**Kick-off memo: amphibious screw-drive pipe inspection crawler**

Survey contractors and drainage authorities ask us for a tethered camera crawler for drains and culverts that are half full of water or silt. Wheeled crawlers bog down there, and boats stop at the first bar. Crews of two will use it daily and service it in their own workshop.

**Volume and money:** 60 a year. Build cost aim 15,000 euros each without the reel. All dedicated tooling together: 10,000 euros.

**Access:** bare pipe from 600 mm bore. Pipe of 500 mm also occurs; a workshop refit is acceptable, and it need not float there. It is lowered through round 600 mm manholes. Crate length 850 mm, mass 17 kg at most. The lifting point must bear 270 N.

**Going:**
- 20 m/min on firm silt, pulling 137 N of tether.
- It floats upright with the camera above water and 0.5 kg of tether hanging on it.

**Seeing:**
- The view can follow a joint round the pipe without ever stopping to unwind, and swings through at least 240 degrees fore and aft.
- At least 40 W of white light.
- Crack widths can be measured from the picture.

**Environment:** sewage and grit, IP68 at 5 m depth, 0 to 40 °C in use, 60 °C in a parked van.

**Existing reel:** 300 V DC with data on the same cores, 420 W continuous, 600 W for short peaks. The tether's bulkhead connector has four pins and an M20 x 1.5 thread.

**Our shop:** precision machining and sheet metal in small batches. The deburring tumbler takes nothing longer than 400 mm, and one fitter builds each crawler.

**Design reasoning**

## What the water, the pipe and the manhole ask

I design for 15 kg, which leaves 2 kg below the limit. Four cases size the crawler:

- **Afloat:** more than 15 L must be displaced, with the weight low and the lift wide.
- **In bare pipe:** the drums stand on sloping walls. In the worse sense of rotation, friction pulls them down into the wedge. Torque per drum is μ·r·W / 2(cos θ − μ·sin θ), where θ is the wall's slope at the drum.
- **In silt:** 137 N of pull, 68.5 N a drum.
- **Hanging:** 270 N on the lifting point.

## Drums that are also the hull

| Question | Options | Outcome |
|---|---|---|
| Where the lift comes from | Slim screws, 80 mm core, with a hull between them | Screws give 4.4 L; the other 10.6 L need a block 460 x 120 x 192 mm, which leaves no ground clearance |
| | **Hollow drums, 124 mm core** | 2 x (π·0.62²·3.84 + 4/3·π·0.62³) = 11.3 L |
| Track | 241 mm | Easier in pipe, but a narrower stance afloat and no room for foam beside the tray |
| | **292 mm, with removable risers** | Room for a keel float; 241 mm remains possible |
| Motors | In the belly | A 60 mm motor does not fit the 51 mm between deck and tray |
| | **In a pod behind each drum** | Short drive line, belly free for foam |
| Roll wiring | Cable loop with stops | Must unwind |
| | **Slip ring** | Endless |

A belly float (1.8 L) and a keel float (about 2 L) bring the foam and drums to 15 L. Frame and housings add the rest; I estimate 18.7 L in all. The keel float is 120 mm wide and passes the flights by 7 mm. Its shoe stands 25 mm above a flat floor.

## Wedging in the pipe

The flights' crest radius is 79 mm. With μ = 0.5 and 147 N of weight:

- 600 mm pipe, track 292: sin θ = 146/221, so 6.9 N m a drum.
- 500 mm pipe, track 292: sin θ = 146/171, so 31 N m. It jams.
- 500 mm pipe, track 241: 8.1 N m.

So the cross beams' lugs repeat the arms' hole pattern. Without risers and keel float, the arms bolt straight to the lugs, and the flights clear the tray by about 2 mm.

## Drum drive

A frameless 48 V motor of 0.5 N m drives a 26:1 planetary reducer inside the drum. The reducer limits the drum to 7.5 N m, 11.3 at peak. Two starts of 210 mm lead at 124 rpm give 26 m/min without slip. A pull of 68.5 N needs 68.5 x 0.21/2π = 2.3 N m, so the screw may be as poor as 31% efficient.

Two 6003 bearings hold the rear shaft both ways, behind two lip seals and a wiper. The front 6001 bearing slides 2.5 mm each way on its stub axle. Nylon grows about 0.1 mm per metre and kelvin: 460 mm between the hubs' seats x 40 K gives 1.8 mm.

With half the weight on one arm, 74 N acts 55.5 mm outside the arm's outer screw. On a net section 8.5 mm wide and 10 high that is 29 MPa. A fivefold shock gives 145 MPa, against about 275 for 6061-T6.

## Camera head

The head rolls about the pipe's direction and the pod tilts across it. One type of 16 mm gear motor (0.3 N m, 24 rpm) serves both.

| Axis | Gearing | Available | Needed | Speed |
|---|---|---|---|---|
| Roll | 18:96 | 0.3 x 5.33 x 0.9 = 1.4 N m | 0.08 N m for 1.7 kg at 5 mm off balance, plus seal drag | 27°/s |
| Tilt | 18:54:54 | 0.3 x 3 x 0.81 = 0.73 N m | 0.03 N m for 5.7 N at 5 mm, plus seal drag | 48°/s |

Slip clutches let go at 1.8 and 0.9 N m, so a fouled head asks about 0.38 N m of the gearhead. Absolute ring magnets sit on the output side, so a slip loses no angle. The crossed roller bearing bears 175 N m; 100 N on the nose makes about 15.

Eleven twin lamps and four pod LEDs give 26 x 2 W = 52 W. Two parallel lasers, 56 mm apart, put a scale in the picture.

## Materials and making

Moulds for two hands of drum would break the tooling budget. Aluminium shells, 2.5 mm thick, would add about 1.7 kg. So the drums are sintered nylon, in halves, which lets hubs be bonded and foam be poured while each is open.

| Pieces | Material | Process and its demand on the shape |
|---|---|---|
| Drum halves | PA12 | Powder-printed standing on the seam; painted to seal |
| Seam rings | ABS | Turned; takes epoxy and grows with the drum |
| Beams, arms, housings, fork, lamp bodies | 6061-T6 | Milled; rounded pocket corners |
| Drive pods, hubs, tubes | 6061-T6 | Turned; each bearing seat in one chucking with the spigot or neck that centres it |
| Rotor shaft, spindle, roll hub and wheel | 7075-T6 | Turned; wheel hobbed |
| Deck, tray, keel shoe | 5052-H32 | Laser-cut and bent; too long for the tumbler, so edges are brushed |
| Drum shafts, trunnions, pins | 316 | Turned; drum seal tracks ground |
| Lifting bail | 316, cold-drawn | Bent 6 mm rod |
| Small gears | Brass | Turned and hobbed |
| Belly and keel floats | Closed-cell PVC foam | Routed |

Motors, reducers, bearings, seals, slip ring, cameras, converter, drives, modem and connectors are bought.

## Keeping water out and power in

The housings are charged with nitrogen to 0.8 bar. At 5 m the water presses with 0.5 bar, so a leak there blows outward. Chassis and camera are separate gas rooms, each with a relief valve.

The tether connector sits on a swinging tail. A slack jumper leads from it to the rear housing, so the pull bypasses the housing's gland. There 300 V becomes 48 V. The electronics bay plugs in from above. Motor leads end in keyed elbow plugs, and one lead serves the camera.

## Building and servicing

1. Fit beams, risers, bow and tail bracket to the deck.
2. Wire and close the rear housing and bay on the bench. Screw the housing and the camera's foot to the deck, then set the bay down on both.
3. Build pod, fork and camera base; screw the base on from below.
4. Add tray, floats and skids.
5. Build each drive on its rear arm, bond the drum together on its shaft, leak-test it, then bolt the arms to the risers.
6. Plug in the leads, fit bail and tail, charge and calibrate.

For service a drum comes off whole: a long key reaches its shaft screw through the front test port.

## Check against the brief

- **600 mm pipe:** missed on smooth, clean pipe, otherwise to be tested. Wedging asks 6.9 of 7.5 N m at μ = 0.5, which leaves little for seal drag, and the flights cannot bite on smooth, clean pipe. Before release for bare pipe of either bore, their crests need free-turning rollers that roll along the flight and grip across it, at a cost in mass and money. These must first pass tests of grip on wet pipe, wedging torque and life in grit. The model does not have them yet: its flights still have plain crests.
- **500 mm pipe after refit:** missed for continuous running at 15 kg: 8.1 N m exceeds the rating, though not the peak. A lighter build may get under it. The crest rollers are the remedy here too: on flights that lean 23 degrees they leave a friction of 0.5 x sin 23° = 0.2 round the drum, so wedging asks about 2 N m plus rolling and seal drag. The reducer can stay if their test of wedging torque bears this out.
- **600 mm manhole:** to be tested. The 450 x 265 mm section has a 522 mm diagonal, but the crawler hangs at a slant, since the bail's pins lie above its centre of mass.
- **Length:** met, about 766 mm of 850 with bail and connector.
- **Mass:** met at the 15 kg design mass, against 17; 13.8 kg estimated without the crest rollers, which may weigh 1.2 kg.
- **Lifting, 270 N:** met by calculation. Even with no side hold from the pins, the rod sees 135 x 63.5 / 21.2 = 404 MPa against 500 proof. The pins see 153 MPa against 205 for annealed 316, the soldered eyes 0.45 MPa, which tin-silver solder bears, and the base's M4 screws under 200 N each, where even the softest stainless grade bears 1,800.
- **Speed and pull:** to be tested in silt; 20 m/min allows 23% slip.
- **Floating:** to be tested. I estimate that it stays upright with 0.7 kg at the connector. Freeboard is the weak spot: at 15 kg the deck is just awash, with the camera axis 57 mm above it. Past about 65 degrees of heel it will not right itself. Both stay open: foam above the deck, beside the bay, must be sized against them.
- **View:** range met; endless roll, 270 degrees of tilt against 240. The seals' drag must be measured against each axis's torque.
- **Light:** met, 52 W against 40.
- **Crack measurement:** to be tested; the lasers give the scale once they are set parallel.
- **IP68 at 5 m:** to be tested. Drive pods, light bar and drums have no gas charge, so a leak there lets water in.
- **Sewage and grit:** open. Lip seals want a track of at least 45 HRC, and plain 316 and 7075 are far softer, so the drum shafts, stub axles, trunnions and spindle need a hard coating or sleeve, then a wear test.
- **Temperature:** the drum's 1.8 mm of heat growth fits the bearing's 2.5 mm; whether swelling in water and print tolerance fit the rest must be worked out. Electronics to be tested. A charge of 0.8 bar at 20 °C reaches 1.05 bar at 60 °C, so the relief valves may vent a little in a hot van, and the charge must be checked afterwards.
- **Power:** not shown. The budget, 1.4 A x 300 V = 420 W, uses up the reel's whole continuous rating; the draw must be measured, and the drives' current limit lowered if it is over. The peak is about 530 W of 600.
- **Tether connector:** met, four pins and M20 x 1.5. Which data protocol the reel speaks must be asked before the modem is chosen.
- **Tooling and build cost:** not costed. Printed drums, one type of gear motor for both camera axes and bought reducers serve them. Prices at 60 a year and the fitter's hours must be added up before release.

design.py (build123d, millimetres) builds the pieces and their assembly, and ends with product, the parts list, where each made piece names the folder of its shop programs. Its other words: bodies: what moves as one, the first standing still; joins: how the copies of a body hold; joints: a tree, each at 0 in the pose drawn; stops: copies that meet at the end of a range; couples: gears, screws, belts and cables; cables: drawn only; order: each copy with the way it comes from, and how far; show: about six seconds of the product at work; carries: the load of its use; yearly: how many are made in a year; spec: the ratings, loads, sizes and flows of such a product; drives: what moves each axis; tools: tool points with their payload; unit: two parts of one bought reducer or screw. Part 1 of 5:

FILE: design.py
"""Amphibious screw-drive pipe inspection crawler: x to its left, y aft, z up."""

from collections import namedtuple
from functools import cache
from math import acos, asin, atan2, cos, degrees, hypot, pi, radians, sin, sqrt, tan

from build123d import *


# ---- Axes and pose
TRACK, AXLE_Z, DRUM_Y = 292, 79, -12
DECK_Z = 115
BASE_Y, CAMERA_Z, TILT_Y = -164, 172, -270
ROLL_POSE, TILT_POSE = 5, 5
DRUM_POSE = {"left": -53, "right": -62}

# ---- Standard sizes
PITCH = {2: 0.4, 2.5: 0.45, 3: 0.5, 4: 0.7, 5: 0.8}
CLEARANCE = {2: 2.4, 2.5: 2.9, 3: 3.4, 4: 4.5, 5: 5.5}
COUNTERBORE = {2: 4.4, 2.5: 5.1, 3: 6.1, 4: 7.8, 5: 9.5}
CAP_HEAD = {2: (3.8, 1.5), 2.5: (4.5, 2), 3: (5.5, 2.5), 4: (7, 3), 5: (8.5, 4)}  # diameter, key
BUTTON_HEAD = {2.5: (4.7, 1.4, 1.5), 3: (5.7, 1.65, 2), 4: (7.6, 2.2, 2.5)}  # diameter, height, key
SUNK_HEAD = 2.24  # ISO 10642, times the thread
CLINCH = {3: (4.2, 6.3, 1.5), 4: (5.4, 7.9, 2)}  # shank, body, height
CORD, GROOVE_W, GROOVE_H, LAND = 1.5, 2, 1.15, 2.4  # O-ring cord, its face groove, and that groove's distance from a pocket
PORT_D, PORT_SEAL_D = 4.2, 8.2  # wire port between two sealed pieces
GLAND_D, CABLE_WAY = 10, 7  # M10 x 1
INSERT_D, INSERT_NOSE, INSERT_L, BAR_PLUG_D, BAR_PLUG_NOSE = 10, 8, 8, 8, 5.5  # connectors of the drives and of the light bar
BAR_FLANGE, BAR_FLANGE_T, BAR_FLANGE_HOLES, BAR_SEAL_D = (-11.5, 13, -7, 7, 3), 2, [(-8.5, 0), (10, 0)], 11.8  # the unequal holes clock plug and socket
KEY_W, KEY_L, KEY_SHAFT, KEY_SUNK, KEY_HUB = 4, 14, 12, 2.5, 7.9  # DIN 6885
MODULE, PINION_TEETH, ROLL_TEETH, TILT_TEETH, BACKLASH, FACE = 0.6, 18, 96, 54, 0.08, 4.5
BOARD_T, SPACER, GAP_PAD = 1.6, 1, (14, 22)
TIGHT, SNUG = 0.02, 0.01  # interference of dowels and of a turning outer ring, and of miniature bearings; shafts have half of it
SLIP, DOWEL_PLAY = 0.01, 0.03  # play of a standing outer ring in its H7 bore, and of a dowel in the piece that comes off
WaveWasher = namedtuple("WaveWasher", "inside outside t waves height")  # height: free
ROTOR_WASHER, TILT_WASHER = WaveWasher(12, 15.7, 0.2, 3, 1.1), WaveWasher(23.2, 25.8, 0.25, 4, 1.1)  # they preload the 688 and 6803 bearings

# ---- Chassis; heights from the top of the deck
DECK_T, DECK_HALF, DECK_FRONT, DECK_REAR = 1.9, 42, -322, 270
FLANGE = [(DECK_FRONT, -15, 2), (-264, -15, 1), (-264, -41, 1), (-251, -41, 2), (-216, -23, 5), (192, -23, 5), (227, -41, 2), (240, -41, 1), (240, -20, 1), (DECK_REAR, -20, 2)]
DECK_WINDOWS = [(-22, 22, -221, -168, 4), (-24, 24, -40, 38, 4)]
INNER_HALF = 40  # of all that lies between the deck's flanges
TRAY_T, TRAY_TOP, KEEL, TRAY_HALF_L = 1.21, -8, -54, 241
EDGE_BREAK = 0.25  # on the cut edges of deck, tray and keel shoe
FLOAT_HALF = 37.5
HULL_HALF, HULL_TOP, HULL_BOTTOM, SHOE_T, HULL_SPACER_D = 60, -30, -89, 0.91, 8  # the keel float, between the drums' flights
HULL_FRONT, HULL_HEEL, HULL_REAR, HULL_RAMPS, HULL_NOTCH = -140, 225, 320, (30, 15), (195, 273)  # the notch clears rear beam and skid
BEAM_AT, PLATE_T = 262, 14  # beams, risers and arms, from the middle of the drums
BEAM_BOTTOM, LUG_TOP, LUG_END = -40, -26, 70
BOW = [(-321.5, -DECK_T), (-321.5, -14), (-296, BEAM_BOTTOM + 0.2), (-281.2, BEAM_BOTTOM + 0.2), (-281.2, -DECK_T)]
SKID = [(-22, BEAM_BOTTOM), (-22, BEAM_BOTTOM - 0.6), (-9, KEEL), (18, KEEL), (18, BEAM_BOTTOM)]
RISER_END, RISER_LEDGE, RISER_SEAT = 100, -8, -13.5
ARM_HOLES, ARM_DOWEL_X, RISER_REACH = (78, 90.5), 84.25, 25.5  # the lugs repeat these holes: without its risers the track is 241, for bare pipe of 500
RISER = [(44, LUG_TOP), (LUG_END, LUG_TOP), (RISER_END, -17), (RISER_END, 0, 4), (71, 0), (69, RISER_LEDGE, 2.5), (61.5, RISER_LEDGE), (60, RISER_SEAT, 2.5), (44, RISER_SEAT)]
RING_D, RING_BORE, ARM_TOP, STRUT = 48, 36, 10, 5.5
RING_AT = (TRACK / 2, AXLE_Z - DECK_Z)
LEAD_ANGLE, DOWEL_R = 82, 21  # the pod's gland and dowel lean inboard

# ---- Drums and drives; z along the drum from its seam
CORE_R, CREST_R, DRUM_WALL, LEAD = 62, AXLE_Z, 2.5, 210
NOSE_Z, HUB_Z, NECK_D, SEAM_R = 192, 230, 57, 57
FLIGHT = [(0, CREST_R), (115, CREST_R), (140, 78), (162, 76), (185, 72.5), (200, 68), (215, 61), (228, 51.5), (236, 42)]  # z, crest radius
CURL_FROM, CURL = 90, 27  # the flights close up toward the ends by this angle
CREST_T, ROOT_T, ROOT_BLEND = 3.6, 5.6, 2.5
HUB_D, HUB_T, SLEEVE_D, PORT_Z, BOND = 80, 7, 6, 217.5, 0.2
SEAM_HALF, SEAM_BORE, SEAM_RIB = 16, 108, (46.3, 9)
KEY_WAY_D, FOAM_GAP = 10, 0.05  # the way through the foam to the shaft's screw
RING_Z0, RING_Z1 = BEAM_AT - PLATE_T / 2, BEAM_AT + PLATE_T / 2
DOME_R = 23
END_PLAY, FRONT_BEARING_Z = 2.5, 231  # the front bearing slides this far each way as the drum grows and shrinks
FRONT_SEAL_Z, HUB_FLOOR = FRONT_BEARING_Z + 11.5, FRONT_BEARING_Z - 2 * END_PLAY - 0.5
POD_D, CAN_Z0, CAN_Z1, POD_END, POD_SEAL_R, POD_SCREW_R, LEAD_Z = 78, 274, 306, 317, 31.75, 35.3, 284
STATOR_D, STATOR_Z, ROTOR_BORE, ROTOR_Z = 60, 304, 33, 292
ROTOR_BEARINGS = (271.5, 309.5)
TUBE_D, TUBE_Z, NOSE_THREAD, CUP_BORE, CUP_END = 51, 178, 45, 53, RING_Z0 - 1
SKIRT_BORE, SPIGOT_SEAL_Z, SPIGOT_END, SOCKET_FLOOR = 32.5, 266, 270.2, 270.6
WIPER_D, WIPER_Z, WIPER_W = 45, 250.5, 4  # the seal in the drive cup's mouth
COUPLING_PLAY = 0.1  # in the sockets at both ends of the reducer; key and flat carry the torque
SUN_HUB_D, SUN_CLEAR = 14, 1  # the reducer's spinning input hub, and its distance from the gear tube
REDUCER_D, REDUCER_Z0, REDUCER_Z1, REDUCER_RATIO = 42, 194, 249, 26
SHAFT_D, SHAFT_Z0, SHAFT_STEP, SHAFT_END = 17, 107.5, 124, 192
DRUM_BEARINGS, DRUM_SEALS, KEYS_Z = (150, 160), (133, 140.5), (115.7, 184.5)
TRACK_D = SHAFT_D - 0.06  # the seals' track, which the bearings pass without touching

# ---- Rear housing, bay and camera foot; heights from the top of the deck
BOX_HALF, BOX_Y0, BOX_STEP_Y, BOX_Y1, BOX_FLOOR, BOX_STEP, BOX_TOP = 33, 76, 115, 210, 6, 23, 43
BOX_ROOM = (-24, 24, 82, 204, 6.5)
BOX_CEILING, BOX_EAR, BOX_LEDGE, BOX_EAR_Y = 35, 7, 37.5, (96, 155)
GAUGE_AT, GAUGE, FILL_AT, RELIEF_AT, JUMPER_AT = (-12, 133), (22, 16), (-17, 184), (18, 189), (0, 25)
ELBOW_AT, ELBOW_T, ELBOW_REAR = (197, 21), 14, 13
SLEEVE_AT, SLEEVE_WAY = (82, 257, 21), (0.95, 0.3, 0.1)  # where a drive's lead passes its arm's screws
BAY_Y0, BAY_FLOOR, BAY_BOSS, BAY_SCREW_X, BAY_LEAD_Z = -75, 27, 29.5, 29.3, 35
BAY_ROOM, DOCK, DOCK_Y, DOCK_GAS = (-23, 23, -66, 106, 5), (32, 12, 3.3), 96, (19, 96)
MAIN_BOARD, MAIN_BOARD_Y, MAIN_HOLES = (-21, 21, -41, 31, 2), -21, [(x, y) for x in (-17.3, 17.3) for y in (-37, 16)]
MAIN_PEGS = [(x, 25.82) for x in (-13.7, -2.35, 2.35, 13.7)]  # Micro-Fit 3.0 sockets
FILTER, FILTER_AT, BRAKE, BRAKE_AT, LID_EARTH_AT = (40, 17, 11), (0, 161.5), (27, 20, 10), (11, 137), (0, 184)  # under the housing's roof
SERVO_Y, CONVERTER_Y, MODEM_Y, FUSE_AT, EARTH_AT = (43, 73), 157, 103, (-18, 196), (17, 196)
CONVERTER_HOLES = [(x, y) for x in (-13.1, 13.1) for y in (-23.6, 23.6)]  # DOSA quarter brick
FOOT_T, FOOT_POSTS, FOOT_WEB_Y = 10, [(x, y) for x in (-31, 31) for y in (-156, -138)], -150

# ---- Camera base; from the roll axis at its front face
BASE_L, BASE_WALL, BASE_HALF, BASE_TOP, BASE_BOTTOM, BOSS_D, BOSS_L = 36, 11, 57, 58, -36, 64, 12
BASE = [(53, BASE_BOTTOM, 2), (BASE_HALF, -35, 1), (BASE_HALF, 33, 8), (33, BASE_TOP, 8)]
BASE_ROOM = [(12.5, -30.5, 6.5), (22, -21, 4), (49, -21, 6.5), (49, 30, 6.5), (29.6, 50, 6.5)]
EARS, EAR_D = [(s * x, z) for s in (-1, 1) for x, z in ((55.5, -10), (46.5, 44.5))], 7
COVER_Y, TURRET_Y = 43, 76
TURRET = [(20, 20, 6), (34, 39, 8), (34, 52, 5), (26, BASE_TOP, 4)]
ROLL_BEARING, ROLL_BEARING_Y, ROLL_SEAL, ROLL_SEAL_Y = (30, 55, 10), 1, (35, 52, 8), -10.5
PLATE_Y, MOTOR_PLATE_T, PLATE_DOWELS = 23.5, 3.04, [(-15.5, 38), (15.5, 38)]
ROLL_MAGNET = (39.5, 46.5, 2.5)  # twice the tilt magnet's poles on twice its mean diameter, so that one kind of read head suits both
ROLL_READER_R = sum(ROLL_MAGNET[:2]) / 4
DOWEL_SLOT = 1  # the second dowel stands in a slot that points at the first, and only keeps the motor plate from turning
PLATE_POSTS = [(-37, -8), (37, -8), (-22, 36), (22, 36)]
ROLL_CENTRES = MODULE * (PINION_TEETH + ROLL_TEETH) / 2
MOTOR_D, MOTOR_L, MOTOR_SHAFT, MOTOR_HOLES, MOTOR_BOSS = 16, 44, 11.2, 6.5, 7
AXIS_BOARD, AXIS_HOLES, AXIS_POST = (36, 26), [(-15, -10), (7, 10)], (13, -7)
AXIS_PLUGS = {
    "in": (-13.9, 9.4), "out": (-6.1, 9.4), "motor": (1.1, 9.4), "pairs in": (13.9, 10.4), "dimming": (-15.4, -3.1), "front pair": (15.4, -2.7),
    "camera": (-9.4, -9.4), "heater": (-3.8, -9.4), "lasers": (2.3, -10.4), "read head": (9.3, -10.4), "rear pair": (15.4, -8.6)}
DRIVER_BOARD, DRIVER_HOLES, GROMMET_AT = (28, 35), [(11, -14.5), (-11, 14.5)], (-27, -10)
DRIVER_PLUGS = {"48 V in": (1.2, 13.9), "dimming": (-2.8, -14.9)}
ARC = [(42, 4.5), (52, 4.5, 2), (58.5, 11, 3), (58.5, 31, 4), (38.5, 55, 6), (24, 58.5, 2.5), (24, 64, 1)]
ARC_R, ARC_T, ARC_COVER_T, ARC_WAIST, ARC_LAMP_R, ARC_ANGLES = 42.5, 12, 4, 7.5, 53.3, (-59, -20, 20, 59)
ARC_BAND, ARC_STEP, BASE_EDGE = 4.5, 0.4, 0.8
BRACKET_HALF, BRACKET_WAIST, BRACKET_EAR_D, BRACKET_EARS = 25.5, 23.5, 9, [(x, y) for x in (-21, 21) for y in (6, 27)]
BAR_Y, BAR_DEPTH, BAR_Z0, BAR_Z1, BAR_LEG_Z, BAR_HALF, BAR_WING, BAR_SWEEP, BAR_BACK = 48.5, 17, 69, 90, 57, 31, 22, 25, 93
BAR_LAMP_X, BAR_COVER_T, BAR_WIRE_Y, VISOR_T = 15.5, 2.5, 61.3, 2.66
GASKET_T, GASKET_W, GASKET_SEAT = 1.5, 2, 1.2
REAR_CAMERA_D, REAR_CAMERA_L, REAR_WINDOW_D = 12, 20, 16
LED_PITCH, LAMP_W, WINDOW_W, WINDOW_T, LAMP_DEPTH, LAMP_BOARD_T, LAMP_FLARE, LAMP_WIRE = 13, 12.5, 15.5, 2, 9.2, 1, 1, (0, -2.5)

# ---- Fork and tilt pod; from the tilt axis
FORK_L, FORK_H, FORK_GAP, FORK_HALF, HEAD_HALF, FORK_WEB = 88, 30, 26.5, 36, 49.5, 42.5
CHEEK = [(38, FORK_H, 3), (HEAD_HALF, 13, 16)]
FIN_ROOT = [(35.5, FORK_H + 1, 0), (HEAD_HALF - 1.5, 12.5, 14)]
CHEEK_Y, LAMP_Y, BEZEL_T, LAMP_X, FINS = -24, -37, 6, 36.5, (-27.4, -30.6, -33.8)
CHEEK_PAD, CHEEK_PAD_T, FORK_FLUTES, FLUTE_L, FLUTE_W = (-21, 16, -8.5, 8.5, 5), 0.8, (19.5, 22.5, 25.5), 11, 1.8
CHEEK_ROOM, FORK_ROOM, WIRE_R, FILL_Y, FILL_Z, PLUG_Y = 17.6, 17.3, 15.8, 67, 28, -31
IDLER_Y = MODULE * TILT_TEETH
TILT_MOTOR_Y, TILT_MOTOR_X, GEAR_X = IDLER_Y + MODULE * (TILT_TEETH + PINION_TEETH) / 2, 30.5, 37.2
TRUNNION_D, TRUNNION_X, TILT_BEARING_X, TILT_SEAL_X, TILT_FLOAT = 17, 22, 31, 27.5, 0.5
TILT_RANGE, STOP_R, STOP_X = 135, 7.3, 46.7  # each way; the stop pin in the trunnion meets the cheek cover just beyond it
TILT_MAGNET, TILT_MAGNET_X, READER_T, READER_GAP, READER_ANGLE = (18, 25, 2), 36.8, 1, 0.5, 51
READER_R, READER_X = sum(TILT_MAGNET[:2]) / 4, TILT_MAGNET_X + TILT_MAGNET[2] + READER_GAP  # its face lies over the middle of the ring's two tracks
READER_FOOT_R, READER_FOOT_W, READER_PITCH, READER_ARM_T = 15.85, 4.6, 8.5, 1.5
SPINDLE_D, SPINDLE_BORE, SPINDLE_PILOT, WHEEL_Z = 30, 14, 20, 33
POD_R, POD_BAND, POD_HALF, POD_SEAM, POD_FACE = 40, 13, 25.5, -18, -37
POD_RIB_W, POD_RIB_H, POD_SCREW_AT = 12, 0.6, [(x, z) for x in (-19.8, 19.8) for z in (-25.5, 25.5)]
POD_SHOULDER = [(POD_BAND, 39.3), (20, 35.8), (POD_HALF, 31)]
POD_SEAL = [(19, -17, 8), (19, 17, 8), (9, 32.5, 8)]
POD_ROOM, POD_NEST_Y, POD_ROOM_END = (-16.8, 16.8, -16.5, 16.5, 5), 11, 27
ZOOM, ZOOM_Y, ZOOM_PAD_T, ZOOM_PAD_GAP = (28, 32, 5), -22, 3.5, 2.5  # the camera block's body, and the pad that presses on its front
GLASS, LENS_Y, LENS_Z, LASER_D, LASER_Z, POD_LEDS = (38, 28, 6), -22, 19, 4, 28, [(-7.8, 24.2), (7.8, 24.2)]

# ---- Slip clutches of tilt and roll
# The wheel's web runs between two linings, from a flange on the output to a keyed plate; a nut presses a disc spring on the plate and is set to the slip torque.
# At a friction of 0.3 that takes 122 N in tilt and 136 N in roll. A fouled head then asks 0.38 N m of a gearhead that bears 0.45, and a knock on the head 0.3.
Clutch = namedtuple("Clutch", "thread outer spring nut torque")  # spring: thickness, height as set; nut: outside, spanner holes; N m
TILT_CLUTCH, ROLL_CLUTCH = Clutch(20, 28, (0.5, 0.75), (27, 1.6), 0.9), Clutch(35, 52, (0.7, 0.9), (44, 2.5), 1.8)
LINING_T, WEB_T, CLUTCH_PLATE_T, CLUTCH_NUT_T = 0.5, 1.5, 0.91, 2.5
CLUTCH_PITCH, CLUTCH_FLAT, CLUTCH_STEP, CLUTCH_PLAY = 0.5, 0.75, 1, 0.05  # the wheel's seat is a step larger than the thread
CLUTCH_PACK = 2 * LINING_T + WEB_T
CLUTCH_SEAT_L, CLUTCH_RUN_OUT = CLUTCH_PACK - LINING_T / 2, CLUTCH_PACK + 0.7
TILT_CLUTCH_X, TILT_BOSS_END, ROLL_CLUTCH_Z, ROLL_BOSS_END = 37.4, 44.2, 36.3, WHEEL_Z - 4  # each flange's friction face, and the end of its boss

# ---- Bail and tail
BAIL_AT, BAIL_X, BAIL_ROD, BAIL_LEG, BAIL_BOSS_X, EYE_T, EYE_L, EYE_SOCKET = (14, -28.5), 63.5, 6, 170, 59, 8.8, 34, 16
TAIL_AT, TONGUE_R, TAIL_HALF, TAIL_PIN_D, CARRIER_END, CARRIER_GLAND_Y, SHOULDER = (302, -3), 10, 20, 8, 68, 40, 13


# ================ Sketches and features
PLANES = {"x": Plane.YZ, "y": Plane(origin=(0, 0, 0), x_dir=(1, 0, 0), z_dir=(0, -1, 0)), "z": Plane.XY}


def outline(points):
    """A closed sketch through (u, v) or (u, v, corner radius)."""
    with BuildSketch(mode=Mode.PRIVATE) as sketch:
        with BuildLine():
            Polyline(*[p[:2] for p in points], close=True)
        make_face()
        for u, v, radius in (p for p in points if len(p) == 3 and p[2]):
            fillet(sketch.vertices().sort_by_distance((u, v, 0))[0], radius)
    return sketch.sketch


def mirrored(half):
    return [*half, *[(-p[0], *p[1:]) for p in reversed(half)]]


def rect(u0, u1, v0, v1, r=0):
    return outline([(u0, v0, r), (u1, v0, r), (u1, v1, r), (u0, v1, r)])


def panel(w, h, r=0, at=(0, 0)):
    return rect(at[0] - w / 2, at[0] + w / 2, at[1] - h / 2, at[1] + h / 2, r)


def discs(d, *points):
    with BuildSketch(mode=Mode.PRIVATE) as sketch:
        with Locations(*(points or [(0, 0)])):
            Circle(d / 2)
    return sketch.sketch


def slot(apart, width, at=(0, 0), angle=0):
    with BuildSketch(mode=Mode.PRIVATE) as sketch:
        with Locations(at):
            SlotCenterToCenter(apart, width, rotation=angle)
    return sketch.sketch


def grown(shape, by):
    with BuildSketch(mode=Mode.PRIVATE) as sketch:
        add(shape)
        offset(amount=by)
    return sketch.sketch


def blended(radius, *shapes):
    """Sketches run together, with their inside corners rounded."""
    with BuildSketch(mode=Mode.PRIVATE) as sketch:
        for shape in shapes:
            add(shape)
        inside = [v for v in sketch.vertices() if sum(sketch.sketch.faces()[0].is_inside((v.X + u / 20, v.Y + w / 20, 0)) for u, w in circle_of(1, 24, 3)) > 13]
        if inside:
            fillet(inside, radius)
    return sketch.sketch


def circle_of(radius, count, start=0):
    return [polar(radius, start + k * 360 / count) for k in range(count)]


def polar(radius, angle):
    return radius * cos(radians(angle)), radius * sin(radians(angle))


def pad(axis, sketch, lo, hi, mode=Mode.ADD):
    """Extrudes a sketch along an axis; it is drawn in the other two, in the order x, y, z."""
    plane = PLANES[axis].offset(-hi if axis == "y" else lo)
    extrude(plane * sketch, amount=hi - lo, dir=plane.z_dir, mode=mode)


def pocket(axis, sketch, lo, hi):
    pad(axis, sketch, lo, hi, Mode.SUBTRACT)


def groove(axis, path, face, into):
    """A face groove for an O-ring that follows a sketch's edge."""
    pocket(axis, grown(path, GROOVE_W / 2) - grown(path, -GROOVE_W / 2), *sorted((face, face + into * GROOVE_H)))


def section(points):
    """Half section of a round piece through (r, z) or (r, z, chamfer)."""
    corners = []
    for before, p, after in zip([points[-1], *points], points, [*points[1:], points[0]]):
        at = Vector(p[:2])
        corners += [tuple(at + (Vector(q[:2]) - at).normalized() * p[2])[:2] for q in (before, after)] if len(p) == 3 else [p]
    return outline(corners)


def turn(sketch, mode=Mode.ADD):
    revolve(PLANES["y"] * sketch, Axis.Z, mode=mode)


def recess(r0, r1, z0, z1):
    turn(rect(r0, r1, z0, z1), Mode.SUBTRACT)


def rim(part, axis, end):
    """The outer edges of a piece's first (0) or last (-1) face along an axis."""
    return [e for f in part.faces().filter_by(axis).group_by(axis)[end] for e in f.outer_wire().edges()]


def facing(way, level, points=((0, 0),), spin=0):
    """Places on the plane square to an axis at that level, with their z along way."""
    k, normal = "xyz".index(way[1]), [0, 0, 0]
    normal[k] = 1 if way[0] == "+" else -1
    return [Location(Plane([*p[:k], level, *p[k:]], x_dir=(0, 1, 0) if k == 0 else (1, 0, 0), z_dir=normal)) * Rot(0, 0, spin) for p in points]


def sides(level, points):
    return facing("+x", level, points) + facing("-x", -level, points)


def on(frames, places=(Pos(),), z=0):
    return [frame * place * Pos(0, 0, z) for frame in frames for place in places]


def cut(places, tool):
    add([place * tool for place in places], mode=Mode.SUBTRACT)


def bore(places, d, depth, lead=0, above=0.0):
    """Holes down from each place, with a lead-in chamfer if given."""
    mouth = [(d / 2, -lead), (d / 2 + lead, 0), (d / 2 + lead, above + 0.01)] if lead else [(d / 2, above)]
    with BuildPart(mode=Mode.PRIVATE) as tool:
        turn(outline([(0, -depth), (d / 2, -depth), *mouth, (0, mouth[-1][1])]))
    cut(places, tool.part)


def thread(places, d, depth, pitch=None):
    """Tapped holes, and the core drill's run beyond the thread."""
    pitch = pitch or PITCH[d]
    bore(places, d, depth)
    bore(places, round(d - pitch, 2), depth + 1.6 * pitch)


Screws = namedtuple("Screws", "kind d length grip places")
CAP, BUTTON, SUNK = "ISO4762", "ISO7380", "ISO10642"


def clear(screws, sunk=0.0):
    """Clearance holes, counterbored that far above the heads' seat."""
    r, head = CLEARANCE[screws.d] / 2, SUNK_HEAD * screws.d / 2
    if screws.kind == SUNK:
        bore(screws.places, 2 * r, screws.grip + 0.5, head - r, sunk)
        return
    bore(screws.places, 2 * r, screws.grip + 0.5)
    if sunk:
        bore(on(screws.places, z=sunk), COUNTERBORE[screws.d], sunk)


def tap(screws, through=0.0):
    thread(on(screws.places, z=0.3 - screws.grip), screws.d, 0.3 + (through or screws.length - screws.grip + 1.5 * PITCH[screws.d]))


def gear(teeth):
    """Involute teeth of 20 degrees, one of them on +x."""
    pitch_r = MODULE * teeth / 2
    base, tip, root = pitch_r * cos(radians(20)), pitch_r + MODULE, pitch_r - 1.25 * MODULE
    involute = lambda r: tan(acos(base / r)) - acos(base / r)
    half = lambda r: degrees((pi * MODULE / 2 - BACKLASH) / (2 * pitch_r) + involute(pitch_r) - involute(max(r, base)))
    low, step = max(root, base), 360 / teeth
    with BuildSketch(mode=Mode.PRIVATE) as sketch:
        with BuildLine() as line:
            edges = []
            for k in range(teeth):
                for side in (-1, 1):
                    edges.append(Edge.make_three_point_arc(*[polar(r, k * step + side * half(r)) for r in (low, (low + tip) / 2, tip)]))
                    if low > root:
                        edges.append(Edge.make_line(*[polar(r, k * step + side * half(low)) for r in (root, low)]))
                edges.append(Edge.make_line(*[polar(tip, k * step + side * half(tip)) for side in (-1, 1)]))
                edges.append(Edge.make_line(polar(root, k * step + half(low)), polar(root, (k + 1) * step - half(low))))
            add(edges)
        make_face()
    return sketch.sketch


def flatted(d, over):
    """A round section with one flat, toward +y."""
    return discs(d) - rect(-d, d, over - d / 2, d)


# ================ Screw patterns, each in the frame of the pieces that it joins
# Screws, bail pins, clutch nuts and the bearing noses go in with medium threadlocker, which is not drawn
BEAM_SCREWS = Screws(CAP, 5, 12, DECK_T, facing("+z", 0, [(-31.5, 0), (31.5, 0)]))
BOW_SCREWS = Screws(BUTTON, 3, 8, DECK_HALF - INNER_HALF, sides(DECK_HALF, [(-313.5, -10), (-286, -10)]))
TRAY_SCREWS = Screws(BUTTON, 3, 6, DECK_HALF - INNER_HALF + TRAY_T, sides(DECK_HALF, [(y, -16) for y in (-60, 57, 160)]))
HULL_SCREWS = Screws(BUTTON, 4, 40, SHOE_T + KEEL - HULL_BOTTOM + TRAY_T, facing("-z", HULL_BOTTOM - SHOE_T, [(x, y) for x in (-25, 25) for y in (-60, 200)]))
SKID_SCREWS = Screws(CAP, 4, 16, 9, facing("-z", BEAM_BOTTOM - 9, [(-20, 0), (20, 0)]))
RISER_SCREWS = Screws(CAP, 5, 25, RISER_SEAT - LUG_TOP, facing("+z", RISER_SEAT, [(x - RISER_REACH, 0) for x in ARM_HOLES]))
ARM_SCREWS = Screws(CAP, 5, 20, ARM_TOP, facing("+z", ARM_TOP, [(x, 0) for x in ARM_HOLES]))
TAIL_SIDE_SCREWS = Screws(CAP, 5, 10, DECK_HALF - INNER_HALF, sides(DECK_HALF, [(DECK_REAR - 6.5, -11.5)]))
TAIL_TOP_SCREWS = Screws(CAP, 4, 10, DECK_T, facing("+z", 0, [(x, DECK_REAR - 6.5) for x in (-22, 22)]))

SEAM_SCREWS = Screws(SUNK, 3, 12, 4.9, [Rot(0, 0, a) * facing("+x", CORE_R - 0.3, [(0, 6)])[0] for a in range(45, 360, 90)])
HUB_SCREWS = Screws(CAP, 4, 12, 5.5, facing("+z", HUB_Z + 5.5, circle_of(35, 4, -8)))
DOME_SCREW = Screws(CAP, 5, 25, 13, facing("+z", RING_Z1 + 17))
SHAFT_SCREW = Screws(CAP, 4, 12, 2.5, facing("-z", SHAFT_Z0 - 2.5))
REDUCER_SCREWS = Screws(CAP, 3, 35, 27.5, facing("+z", REDUCER_Z1 + 27.5, circle_of(12, 4, 45)))
RIM_SCREWS = Screws(CAP, 2.5, 8, 2.4, facing("-z", CAN_Z0 - 2.4, circle_of(POD_SCREW_R, 8, 22.5)))
POD_CAP_SCREWS = Screws(CAP, 2.5, 10, 5, facing("+z", CAN_Z1 + 5, circle_of(POD_SCREW_R, 4, 45)))

BOX_EARS = [(x, y) for x in (-BOX_LEDGE, BOX_LEDGE) for y in BOX_EAR_Y] + [(x, y) for x in (-14, 14) for y in (BOX_Y0 - 4.5, BOX_Y1 + 4.5)]
BOX_SCREWS = Screws(CAP, 4, 12, BOX_EAR, facing("+z", BOX_FLOOR + BOX_EAR, BOX_EARS))
FLOOR_SCREWS = Screws(CAP, 4, 12, BOX_FLOOR + DECK_T, facing("+z", BOX_FLOOR, [(x, y) for x in (-29, 29) for y in (52, 217)]))
GAUGE_SCREWS = Screws(CAP, 2, 5, 1.52, facing("+z", BOX_TOP + 1.52, [(GAUGE_AT[0] + x, GAUGE_AT[1] + y) for x in (-13, 13) for y in (-10, 10)]))
ELBOW_SCREWS = Screws(CAP, 3, 16, 10.8, facing("+z", 10.8, [(0, -10.5), (0, 10.5)]))
BAY_CORNERS = [(x, y) for x in (-BAY_SCREW_X, BAY_SCREW_X) for y in (BAY_Y0 + 5, BOX_STEP_Y - 5)]
BAY_SCREWS = Screws(CAP, 3, 25, 17, facing("+z", BOX_STEP + 17, BAY_CORNERS))
BAY_FLOOR_SCREWS = Screws(BUTTON, 2.5, 10, BAY_FLOOR - BOX_STEP, facing("-z", BOX_STEP, [(x, y) for x in (-BAY_SCREW_X, BAY_SCREW_X) for y in (-40, -5, 30, 65)]))
BAY_BOSSES = [(x, MAIN_BOARD_Y + y) for x, y in MAIN_HOLES] + [(x, y) for x in (-17, 17) for y in SERVO_Y]
BOARD_SCREWS = Screws(BUTTON, 2.5, 5, BOARD_T, facing("+z", BAY_BOSS + BOARD_T, BAY_BOSSES))
CONVERTER_SCREWS = Screws(CAP, 2.5, 6, 3, facing("+z", BOX_FLOOR + 3, [(x, CONVERTER_Y + y) for x, y in CONVERTER_HOLES] + [(-13, MODEM_Y - 13), (13, MODEM_Y + 13), FUSE_AT]))
EARTH_Z = BOX_FLOOR + 3
EARTH_SEATS = facing("+z", EARTH_Z, [EARTH_AT]) + facing("-z", BOX_CEILING - 3, [LID_EARTH_AT], 90)  # floor and lid, masked from the anodising
EARTH_SCREW = Screws(CAP, 3, 6, 1.2, facing("+z", 1.2))
FILTER_SEAT, BRAKE_SEAT = facing("-z", BOX_CEILING, [FILTER_AT]), facing("-z", BOX_CEILING, [BRAKE_AT], 90)
MODULE_SCREWS = Screws(CAP, 2.5, 6, 2, [seat[0] * Pos(s * (size[0] / 2 - 3), 0, 2) for seat, size in ((FILTER_SEAT, FILTER), (BRAKE_SEAT, BRAKE)) for s in (-1, 1)])
FOOT_SCREWS = Screws(CAP, 4, 16, FOOT_T + DECK_T, facing("+z", FOOT_T, [(x, y) for x in (-31, 31) for y in (-108, -60)]))
BASE_SCREWS = Screws(CAP, 4, 30, CAMERA_Z + BASE_BOTTOM - DECK_Z + DECK_T, facing("-z", -DECK_T, FOOT_POSTS))

COVER_SCREWS = Screws(CAP, 3, 14, COVER_Y - BASE_L, facing("+y", COVER_Y, [*EARS, (-40, -29.5), (40, -29.5)]))
RETAINER_EARS = [polar(32, a) for a in (-21, 50, 130, 201)]
RETAINER_BORE, RETAINER_LAND, RETAINER_RELIEF = 46, 54, 0.2  # only the land bears, on the roll bearing's outer ring
RETAINER_SCREWS = Screws(BUTTON, 3, 8, 1.9, facing("+y", BASE_WALL + 1.9, RETAINER_EARS))
PLATE_SCREWS = Screws(CAP, 3, 8, MOTOR_PLATE_T, facing("+y", PLATE_Y + MOTOR_PLATE_T, PLATE_POSTS))
SLIP_RING_SCREWS = Screws(CAP, 2, 5, 2, facing("+y", PLATE_Y + MOTOR_PLATE_T + 2, circle_of(8.8, 2, 90)))
MOTOR_SCREWS = Screws(CAP, 2, 6, MOTOR_PLATE_T, facing("+z", MOTOR_PLATE_T, circle_of(MOTOR_HOLES, 2)))
AXIS_BOARD_SCREWS = Screws(CAP, 2, 6, BOARD_T + SPACER, facing("+z", BOARD_T, AXIS_HOLES))
DRIVER_SCREWS = AXIS_BOARD_SCREWS._replace(places=facing("+z", BOARD_T, DRIVER_HOLES))
ARC_SEAT = -ARC_T - 1.5
ARC_SCREWS = Screws(CAP, 3, 20, -ARC_SEAT, facing("-y", ARC_SEAT, [(0, 46.8), (-49, 9.5), (49, 9.5)]))
ARC_COVER_SCREWS = Screws(CAP, 3, 8, 1.5, facing("-y", ARC_SEAT, [(0, 60), (-38, 46.5), (38, 46.5)]))
BRACKET_SCREWS = Screws(CAP, 3, 12, 7.5, facing("+z", BASE_TOP + 7.5, BRACKET_EARS))
BAR_SCREWS = Screws(CAP, 3, 14, 7.5, facing("-z", BAR_Z0 - 7.5, [(-21, BAR_WIRE_Y), (21, BAR_WIRE_Y)]))
BAR_FLANGE_SCREWS = Screws(CAP, 2, 6, BAR_FLANGE_T, facing("+z", BAR_FLANGE_T, BAR_FLANGE_HOLES))
BAR_COVER_SCREWS = Screws(CAP, 2, 4, 1.3, facing("+z", 1.3, [(x, y) for x in (-28, 0, 28) for y in (-7.8, 7.8)]))
WING_COVER_SCREWS = Screws(CAP, 2, 4, 1.3, facing("+z", 1.3, [(x, y) for x in (-13.5, 13.5) for y in (-8, 8)]))
VISOR_SCREWS = Screws(SUNK, 2.5, 6, VISOR_T, facing("+z", BAR_Z1 + VISOR_T, [(x, 55.2) for x in (-28, 0, 28)]))

CHEEK_SCREWS = Screws(CAP, 2.5, 8, 3, facing("+x", FORK_HALF + 3, [(y, z) for y in (-19.5, 30, 80) for z in (-23.3, 23.3)]))
CHEEK_PLUG = Screws(BUTTON, 3, 4, 0, facing("+x", HEAD_HALF - 1, [(83.5, 0)]))
BEZEL_SCREWS = Screws(CAP, 2.5, 8, 3, facing("-y", LAMP_Y - 3, [(LAMP_X, -18.5), (LAMP_X, 18.5)]))
SPINDLE_SCREWS = Screws(SUNK, 3, 10, 5, facing("+z", 5, circle_of(23, 4, 45)))
WHEEL_SCREWS = Screws(BUTTON, 3, 12, 5.7, facing("+z", WHEEL_Z + 5.5, circle_of(11, 4)))
TRUNNION_SCREWS = Screws(CAP, 2.5, 20, 16, facing("+z", TRUNNION_X + 16, circle_of(5.3, 3, 180)))
READER_SCREWS = Screws(CAP, 2, 6, 2.5, facing("+z", FORK_HALF + 2.5, [(READER_FOOT_R, s * READER_PITCH / 2) for s in (-1, 1)]))
POD_SCREWS = Screws(CAP, 2.5, 10, POD_SEAM - LENS_Y, facing("-y", LENS_Y, POD_SCREW_AT))
POD_BACK_SCREWS = Screws(CAP, 2.5, 8, 3, facing("+y", 3 - POD_SEAM, POD_SCREW_AT))
POD_PLUG = Screws(BUTTON, 3, 4, 0, facing("+z", POD_R - 2))


def moved(screws, frames):
    return screws._replace(places=on(frames, screws.places))


def dowel_seat(places, d=3, depth=4):
    bore(places, d - TIGHT, depth)


def dowel_socket(places, d=3, depth=4.6):
    """In the piece that is set over the dowels at those places."""
    bore(on(places, [Rot(180, 0, 0)]), d + DOWEL_PLAY, depth, 0.3)


# ================ Seats that two pieces share
LEFT_RIGHT = [Pos(), Rot(0, 180, 0)]
BEAM_ENDS = [Pos(), Rot(0, 0, 180)]
BEAM_SEATS = [Pos(0, DRUM_Y - BEAM_AT, 0), Pos(0, DRUM_Y + BEAM_AT, 0) * Rot(0, 0, 180)]
ARM_DOWEL, RISER_DOWEL = facing("+z", 0, [(ARM_DOWEL_X, 0)]), facing("+z", LUG_TOP, [(ARM_DOWEL_X - RISER_REACH, 0)])
ELBOW_SEATS = sides(BOX_HALF, [ELBOW_AT])
BASE_SEAT = Pos(0, BASE_Y, CAMERA_Z - DECK_Z)
BASE_PLUG, BASE_HOLES = facing("-y", 0, [(0, 37)]), facing("-y", 0, [polar(37, a) for a in (55, 125)])
FOOT_HOLES = facing("-y", FOOT_WEB_Y, [(x, FOOT_T / 2) for x in (-11, 11)])
ARC_LAMPS = [facing("-y", -ARC_T)[0] * Rot(0, 0, a) * Pos(0, ARC_LAMP_R) for a in ARC_ANGLES]
ARC_PORTS = on(ARC_LAMPS, [Pos(*LAMP_WIRE, -ARC_T)])
BAR_FRONT = facing("-y", BAR_Y, [(0, (BAR_Z0 + BAR_Z1) / 2)])
BAR_WINGS = [Pos(s * BAR_HALF, BAR_Y) * Rot(0, 0, s * BAR_SWEEP) * facing("-y", 0, [(s * BAR_WING / 2, (BAR_LEG_Z + BAR_Z1) / 2)], -90 * s)[0] for s in (-1, 1)]
BAR_LAMPS = on(BAR_FRONT, [Pos(x, 0) * Rot(0, 0, 180) for x in (-BAR_LAMP_X, BAR_LAMP_X)]) + BAR_WINGS
BAR_REAR = facing("+y", BAR_BACK, [(0, (BAR_Z0 + BAR_Z1) / 2)])
REAR_LAMP, REAR_EYE = on(BAR_REAR, [Pos(BAR_LAMP_X, 0)]), on(BAR_REAR, [Pos(-BAR_LAMP_X, 0)])
FORK_LAMPS = on(LEFT_RIGHT, facing("-y", LAMP_Y, [(LAMP_X, 0)], -90))
FORK_PLUGS = sides(HEAD_HALF - 2, [(PLUG_Y, 0)])
SPINDLE_SEAT = facing("+y", FORK_L)
TRUNNION_SEATS = sides(0, [(0, 0)])
TRUNNION_DOWEL = facing("+z", TRUNNION_X, [(5.3, 0)])
READER_SEAT = on(TRUNNION_SEATS[1:], [Rot(0, 0, READER_ANGLE)])
TILT_CLUTCH_SEAT, ROLL_CLUTCH_SEAT = facing("+z", TILT_CLUTCH_X), facing("-z", ROLL_CLUTCH_Z)
ROLL_MOTOR_SEAT = facing("-y", PLATE_Y + MOTOR_PLATE_T, [(0, ROLL_CENTRES)])
TILT_MOTOR_SEAT = facing("+x", TILT_MOTOR_X, [(TILT_MOTOR_Y, 0)], 90)
ROLL_BOARD_SEAT = facing("+y", PLATE_Y + MOTOR_PLATE_T + SPACER, [(28, 13.2)], -90)
DRIVER_SEAT = facing("+y", PLATE_Y + MOTOR_PLATE_T + SPACER, [(-28, 13.5)])
COVER_DOWELS = [(x, -29.5) for x in (-26, 26)]
TILT_BOARD_SEAT = facing("-x", -FORK_HALF - SPACER, [(34, 0)])


# ================ Chassis
def channel(half, depth, thickness):
    """Section of a sheet bent to a U on an inside radius of one thickness; its web's outer face lies on v = 0."""
    down = 1 if depth > 0 else -1
    return outline([
        (half, 0, 2 * thickness), (half, depth), (half - thickness, depth), (half - thickness, down * thickness, thickness),
        (thickness - half, down * thickness, thickness), (thickness - half, depth), (-half, depth), (-half, 0, 2 * thickness)])


def cut_edges(sheet, thickness):
    """The square edges along both faces of a bent sheet, without the short ones across its thickness."""
    normals = {}
    for face in sheet.faces():
        for edge in face.edges():
            normals.setdefault(edge, []).append(face.normal_at(edge @ 0.5))
    across = lambda edge: edge.geom_type == GeomType.LINE and 0.99 < edge.length / thickness < 1.2
    return [edge for edge, (a, b) in normals.items() if a.dot(b) < 0.9 and not across(edge)]


def under_deck(bottom):
    """Section of a block that fills the deck's channel."""
    return mirrored([(INNER_HALF, bottom), (INNER_HALF, -DECK_T - 2), (INNER_HALF - 2, -DECK_T)])


@cache
def make_deck():
    with BuildPart() as deck:
        pad("y", channel(DECK_HALF, KEEL, DECK_T), DECK_FRONT, DECK_REAR)
        pad("x", outline([(DECK_FRONT, 1), *FLANGE, (DECK_REAR, 1)]), -DECK_HALF - 1, DECK_HALF + 1, Mode.INTERSECT)
        for window in DECK_WINDOWS:
            pocket("z", rect(*window), -DECK_T, 0)
        chamfer(cut_edges(deck, DECK_T), EDGE_BREAK)
        for screws in (moved(BEAM_SCREWS, BEAM_SEATS), BOW_SCREWS, TRAY_SCREWS, TAIL_SIDE_SCREWS, TAIL_TOP_SCREWS, BASE_SCREWS):
            bore(screws.places, CLEARANCE[screws.d], DECK_T)
        for screws in (FLOOR_SCREWS, FOOT_SCREWS):
            bore(screws.places, CLINCH[screws.d][0], screws.grip)
    return deck.part


@cache
def make_tray():
    with BuildPart() as tray:
        pad("y", Pos(0, KEEL) * channel(INNER_HALF, TRAY_TOP - KEEL, TRAY_T), DRUM_Y - TRAY_HALF_L, DRUM_Y + TRAY_HALF_L)
        chamfer(cut_edges(tray, TRAY_T), EDGE_BREAK)
        for screws in (TRAY_SCREWS, HULL_SCREWS):
            bore(screws.places, CLINCH[screws.d][0], screws.grip)
        pocket("z", discs(8, *FOOT_POSTS), KEEL, KEEL + TRAY_T)  # the camera base's screws pass here
    return tray.part


@cache
def make_float():  # closed-cell foam that fills the belly
    floor, top = KEEL + TRAY_T, -DECK_T - 0.3
    side_way = lambda x, y, length: panel(24, length, 6.5, (x + 6 * x / abs(x), y))
    with BuildPart() as block:
        pad("z", panel(2 * FLOAT_HALF, 2 * TRAY_HALF_L, 2, (0, DRUM_Y)), floor, top)
        pocket("z", discs(14, *[tuple(p.position)[:2] for p in TRAY_SCREWS.places]), floor, top)
        for x, y in FOOT_POSTS[::2]:
            pocket("z", side_way(x, y + 9, 32), floor, top)
        for x, y, _ in (p.position for p in FLOOR_SCREWS.places + FOOT_SCREWS.places):
            pocket("z", side_way(x, y, 16), top - 5, top)
        bore(on(HULL_SCREWS.places, z=-HULL_SCREWS.grip), 8.5, 5)  # it is located on the keel's clinch nuts
    return block.part


def keel_line(out=0.0):
    """The keel float's underside from the side, or a line that far below it: a ramp up to the tray, a flat, and a ramp up to the stern."""
    bow, stern = (radians(a) for a in HULL_RAMPS)
    tip, bend = KEEL - 0.3, SHOE_T + out
    return [
        (HULL_FRONT - out * sin(bow), tip - out * cos(bow)), (HULL_FRONT + (tip - HULL_BOTTOM) / tan(bow) - out * tan(bow / 2), HULL_BOTTOM - out, bend),
        (HULL_HEEL + out * tan(stern / 2), HULL_BOTTOM - out, bend), (HULL_REAR + out * sin(stern), HULL_BOTTOM + (HULL_REAR - HULL_HEEL) * tan(stern) - out * cos(stern))]


HULL_PLAN = outline(mirrored([(INNER_HALF + 4, HULL_FRONT - 1), (HULL_HALF, HULL_FRONT + 35, 20), (HULL_HALF, HULL_REAR - 16, 20), (INNER_HALF + 4, HULL_REAR + 1)]))


@cache
def make_keel_float():  # closed-cell foam under and beside the tray; it reaches aft to bear tail and tether, and comes off with the risers
    start, end = HULL_NOTCH
    with BuildPart() as block:
        pad("x", outline([*keel_line(), (HULL_REAR, HULL_TOP), (end, HULL_TOP), (end, KEEL), (start, KEEL), (start, HULL_TOP), (HULL_FRONT, HULL_TOP)]), -HULL_HALF, HULL_HALF)
        pad("z", HULL_PLAN & rect(-HULL_HALF, HULL_HALF, HULL_FRONT + 5, HULL_REAR), HULL_BOTTOM, HULL_TOP, Mode.INTERSECT)
        pocket("z", rect(-INNER_HALF - 0.3, INNER_HALF + 0.3, HULL_FRONT, start), KEEL, HULL_TOP)
        bore(HULL_SCREWS.places, HULL_SPACER_D + BOND, HULL_SCREWS.grip)
    return block.part


@cache
def make_keel_shoe():  # takes the scraping and the screws' heads
    with BuildPart() as shoe:
        pad("x", outline([*keel_line(), *keel_line(SHOE_T)[::-1]]), -HULL_HALF, HULL_HALF)
        pad("z", HULL_PLAN, HULL_BOTTOM - SHOE_T, KEEL, Mode.INTERSECT)
        chamfer(cut_edges(shoe, SHOE_T), EDGE_BREAK)
        clear(HULL_SCREWS)
    return shoe.part


@cache
def make_beam():
    half = [(LUG_END, BEAM_BOTTOM), (LUG_END, LUG_TOP), (INNER_HALF, LUG_TOP, 3.3), *under_deck(LUG_TOP)[1:3]]
    with BuildPart() as beam:
        pad("y", outline(mirrored(half)), -PLATE_T / 2, PLATE_T / 2)
        pocket("y", rect(-24, 24, -25, -9, 6.5), -PLATE_T / 2, PLATE_T / 2)
        bore(facing("-y", -PLATE_T / 2, [(s * x, -32) for s in (-1, 1) for x in (55, 61)]), 3.8, 2.5, 0.4)
        tap(BEAM_SCREWS)
        tap(SKID_SCREWS)
        tap(moved(RISER_SCREWS, BEAM_ENDS), through=LUG_TOP - BEAM_BOTTOM)
        dowel_seat(on(BEAM_ENDS, RISER_DOWEL))
    return beam.part


@cache
def make_bow():
    with BuildPart() as bow:
        pad("x", outline(BOW), -INNER_HALF, INNER_HALF)
        pad("y", outline(under_deck(KEEL)), DECK_FRONT, 0, Mode.INTERSECT)
        pocket("y", rect(-30, 30, -26, -7, 6.5), -303, BOW[-1][0])
        tap(BOW_SCREWS)
    return bow.part


@cache
def make_skid():
    with BuildPart() as skid:
        pad("x", outline(SKID), -INNER_HALF, INNER_HALF)
        for lo in (-INNER_HALF, INNER_HALF - 2):
            pocket("x", outline([(-18, BEAM_BOTTOM - 1.6, 1.7), (-8.3, KEEL + 1.6, 1.7), (8, KEEL + 1.6, 1.7), (-4, BEAM_BOTTOM - 1.6, 1.7)]), lo, lo + 2)
        clear(SKID_SCREWS, 5)
    return skid.part

@cache
def make_riser():
    with BuildPart() as riser:
        pad("y", outline(RISER), -PLATE_T / 2, PLATE_T / 2)
        pocket("y", discs(3.2, (RISER_END - 3.5, -5)), -PLATE_T / 2, PLATE_T / 2)
        clear(RISER_SCREWS, -RISER_SEAT)
        tap(ARM_SCREWS)
        dowel_seat(ARM_DOWEL)
        dowel_socket(RISER_DOWEL)
    return riser.part


def tangent(point, radius, side):
    """Where a line from a point touches a circle about the arm's ring."""
    u, v = point[0] - RING_AT[0], point[1] - RING_AT[1]
    x, z = polar(radius, degrees(atan2(v, u) + side * acos(radius / hypot(u, v))))
    return RING_AT[0] + x, RING_AT[1] + z


@cache
def make_arm():
    knee, heel, inner, r = (104, ARM_TOP), (RISER_END + 0.1, -18.5), RISER_END + 7, RING_D / 2
    web = [(71, 0), (71, ARM_TOP), (*knee, 6), tangent(knee, r, -1), RING_AT, tangent(heel, r, 1), heel, (heel[0], 0, 3.3)]
    window = [(inner, 2.5), tangent((inner, 2.5), r - STRUT, -1), tangent((inner, -17.5), r - STRUT, 1), (inner, -17.5)]
    with BuildPart() as arm:
        pad("y", outline(web) + discs(RING_D, RING_AT), -PLATE_T / 2, PLATE_T / 2)
        with BuildSketch(mode=Mode.PRIVATE) as opening:
            add(outline(window))
            add(discs(RING_D, RING_AT), mode=Mode.SUBTRACT)
            fillet(opening.vertices(), 2.5)
        pocket("y", opening.sketch, -PLATE_T / 2, PLATE_T / 2)
        pocket("y", slot(4, 5, (68.5, ARM_TOP / 2)), -PLATE_T / 2, PLATE_T / 2)
        for way, level in (("+y", PLATE_T / 2), ("-y", -PLATE_T / 2)):
            bore(facing(way, level, [RING_AT]), RING_BORE, PLATE_T, 0.5)
        x, z = polar(DOWEL_R, LEAD_ANGLE)
        bore(facing("+y", PLATE_T / 2, [(RING_AT[0] - x, RING_AT[1] + z)]), 3 - TIGHT, PLATE_T)  # dowel
        clear(ARM_SCREWS)
        dowel_socket(ARM_DOWEL)  # the arm swings on it into line with the drum before its screws are tightened
    return arm.part


# ================ Drums
def crest(z):
    for (z0, r0), (z1, r1) in zip(FLIGHT, FLIGHT[1:]):
        if z <= z1:
            return r0 + (r1 - r0) * max(z - z0, 0) / (z1 - z0)


def core(z, radius=CORE_R):
    return sqrt(radius ** 2 - max(z - NOSE_Z, 0) ** 2)


def flank(z, side):
    """One side of a flight's section, from its crest down: the end of the straight, the middle and foot of the blend, and the root."""
    shoulder = crest(z) - 1.2
    surface = lambda half: min(core(z + side * half), shoulder - 1.5)
    blend = min(ROOT_BLEND, 0.4 * (shoulder - surface(ROOT_T / 2)))
    middle, foot = ROOT_T / 2 + 0.35 * blend, ROOT_T / 2 + 1.1 * blend
    steps = [(shoulder, CREST_T / 2), (surface(ROOT_T / 2) + blend, ROOT_T / 2), (surface(middle) + 0.3 * blend, middle), (surface(foot) - 0.1 * blend, foot), (min(core(z), shoulder) - 9, foot)]
    return [(r, z + side * half) for r, half in steps]


def flight(hand):
    """One flight, lofted through radial sections; its root reaches in past the drum's wall, and is trimmed when the drum is hollowed."""
    sections, count = [], 37
    for k in range(count):
        z = FLIGHT[-1][0] * (k - 1) / (count - 2)
        fore, aft = flank(z, -1), flank(z, 1)
        with BuildSketch(PLANES["y"], mode=Mode.PRIVATE) as rib:
            with BuildLine():
                Line(*fore[:2])
                ThreePointArc(*fore[1:4])
                Polyline(*fore[3:], *aft[:2:-1])
                ThreePointArc(*aft[3:0:-1])
                Line(*aft[1::-1])
                ThreePointArc(aft[0], (crest(z), z), fore[0])
            make_face()
        sections.append(Rot(0, 0, hand * (360 * z / LEAD + CURL * (max(z - CURL_FROM, 0) / (FLIGHT[-1][0] - CURL_FROM)) ** 2)) * rib.sketch)
    return loft(sections, mode=Mode.PRIVATE)


def drum_section(radius, z0, z1):
    with BuildSketch(mode=Mode.PRIVATE) as sketch:
        with BuildLine():
            edge = Polyline((core(z1, radius), z1), (0, z1), (0, z0), (radius, z0), (radius, NOSE_Z))
            RadiusArc(edge @ 1, edge @ 0, -radius)
        make_face()
    return sketch.sketch


def drum_half(hand):
    room = CORE_R - DRUM_WALL
    with BuildPart() as half:
        turn(drum_section(CORE_R, -20, NOSE_Z + 55))
        add([Rot(0, 0, a) * flight(hand) for a in (0, 180)])
        split(bisect_by=Plane.XY, keep=Keep.TOP)
        turn(drum_section(room, SEAM_HALF + 1, HUB_Z), Mode.SUBTRACT)
        bore(facing("-z", 0), 2 * SEAM_R, SEAM_HALF + 2, 1)
        recess(0, NECK_D / 2 + BOND, HUB_Z - 1, NOSE_Z + CORE_R)
        clear(HUB_SCREWS, 14)
        bore(HUB_SCREWS.places, SLEEVE_D + BOND, HUB_SCREWS.grip + 0.5)  # for a steel sleeve that takes the screw's clamp
        clear(SEAM_SCREWS, 1)
    return half.part


@cache
def make_left_drum_half():
    return drum_half(1)  # right-hand flights


@cache
def make_right_drum_half():
    return drum_half(-1)  # left-hand flights


@cache
def make_seam_ring():
    r, inner, (rib, half) = SEAM_R - BOND / 2, SEAM_BORE / 2, SEAM_RIB
    with BuildPart() as ring:
        turn(section([(inner, -SEAM_HALF), (r, -SEAM_HALF, 1), (r, SEAM_HALF, 1), (inner, SEAM_HALF), (inner, half), (rib, half), (rib, -half), (inner, -half)]))
        tap(moved(SEAM_SCREWS, [Pos(), Rot(180, 0, 0)]))
    return ring.part


def foam_in_half():
    """Each half is foamed while it is open, standing on its nose, round a waxed rod; the foam is trimmed and the rod drawn out at the open end."""
    turn(drum_section(CORE_R - DRUM_WALL - FOAM_GAP, SEAM_HALF + 2, HUB_Z - HUB_T - FOAM_GAP))


@cache
def make_drum_foam():  # of the front half
    with BuildPart() as foam:
        foam_in_half()
        recess(0, 8 + FOAM_GAP, PORT_Z - FOAM_GAP, HUB_Z)
        recess(0, KEY_WAY_D / 2, 0, HUB_Z)
    return foam.part


@cache
def make_rear_drum_foam():  # it fills the seam ring too, and is trimmed flush with it
    inner, rib, half = SEAM_BORE / 2 - FOAM_GAP, SEAM_RIB[0] - FOAM_GAP, SEAM_RIB[1] + FOAM_GAP
    with BuildPart() as foam:
        foam_in_half()
        turn(outline([(0, -SEAM_HALF), (inner, -SEAM_HALF), (inner, -half), (rib, -half), (rib, half), (inner, half), (inner, SEAM_HALF + 2), (0, SEAM_HALF + 2)]))
        recess(0, NECK_D / 2 + FOAM_GAP, SHAFT_STEP - FOAM_GAP, HUB_Z)
        recess(0, 14 + FOAM_GAP, SHAFT_Z0 - 3, HUB_Z)
        recess(0, KEY_WAY_D / 2, -SEAM_HALF, HUB_Z)
    return foam.part


@cache
def make_front_hub():
    back, end, seat = HUB_Z - HUB_T, RING_Z0 - END_PLAY, FRONT_BEARING_Z
    with BuildPart() as hub:
        turn(section([(0, PORT_Z), (8, PORT_Z, 0.5), (8, back), (HUB_D / 2, back, 0.5), (HUB_D / 2, HUB_Z, 0.5), (NECK_D / 2, HUB_Z), (NECK_D / 2, NOSE_Z + 55.5, 0.8), (24.5, NOSE_Z + 55.5), (24.5, end, 0.5),
                      (21.5, end), (21.5, end - 3), (15, end - 3, 0.5), (15, FRONT_SEAL_Z), (14 - TIGHT / 2, FRONT_SEAL_Z, 0.3), (14 - TIGHT / 2, seat), (11.5, seat), (11.5, HUB_FLOOR), (0, HUB_FLOOR)]))
        recess(17.5, 26, back, back + 20)
        bore(facing("+z", HUB_FLOOR), GLAND_D, HUB_FLOOR - PORT_Z)  # M10 x 1, for the leak test and the key to the shaft's screw
        tap(HUB_SCREWS, through=HUB_T)
    return hub.part


@cache
def make_stub_axle():
    tip, step, end = FRONT_BEARING_Z - END_PLAY, FRONT_BEARING_Z + 8 + END_PLAY, RING_Z1 + 4
    with BuildPart() as axle:
        turn(section([(0, tip), (5.985, tip, 0.6), (5.985, step), (SHAFT_D / 2, step, 1), (SHAFT_D / 2, RING_Z0 - 3), (21, RING_Z0 - 3, 0.3), (21, RING_Z0, 0.3), (6.98, RING_Z0), (6.98, end, 0.6), (0, end)]))
        tap(DOME_SCREW)
    return axle.part


@cache
def make_dome():
    with BuildPart() as dome:
        turn(section([(7, RING_Z0 + 0.3, 0.6), (RING_BORE / 2 - 0.02, RING_Z0 + 0.3, 0.6), (RING_BORE / 2 - 0.02, RING_Z1), (7, RING_Z1)]))
        turn(discs(2 * DOME_R, (0, RING_Z1)) & rect(0, DOME_R, RING_Z1, RING_Z1 + DOME_R - 0.8))
        recess(0, 7, RING_Z0, RING_Z1 + 4.5)
        clear(DOME_SCREW, 7)
    return dome.part


def keyway(z0, z1):
    pocket("z", rect(0, KEY_HUB, -KEY_W / 2, KEY_W / 2), z0, z1)


def key_seat(z):
    pocket("x", slot(KEY_L - KEY_W, KEY_W - TIGHT, (0, z), 90), KEY_SHAFT / 2 - KEY_SUNK, KEY_SHAFT)


@cache
def make_drive_cup():
    front, floor, end, r = SHAFT_Z0 - 0.5, SHAFT_STEP + 6, CUP_END, NECK_D / 2
    with BuildPart() as cup:
        turn(section([(KEY_SHAFT / 2, front, 0.4), (14, front, 1), (14, SHAFT_STEP), (r, SHAFT_STEP, 1), (r, HUB_Z - HUB_T), (HUB_D / 2, HUB_Z - HUB_T, 0.5), (HUB_D / 2, HUB_Z, 0.5), (r, HUB_Z), (r, end, 0.6),
                      (CUP_BORE / 2, end, 0.5), (CUP_BORE / 2, floor), (SHAFT_D / 2 + 1.05, floor), (SHAFT_D / 2 + 0.05, floor - 0.6), (SHAFT_D / 2 + 0.05, SHAFT_STEP), (KEY_SHAFT / 2, SHAFT_STEP)]))
        keyway(front, SHAFT_STEP)
        tap(HUB_SCREWS, through=HUB_T)
    return cup.part
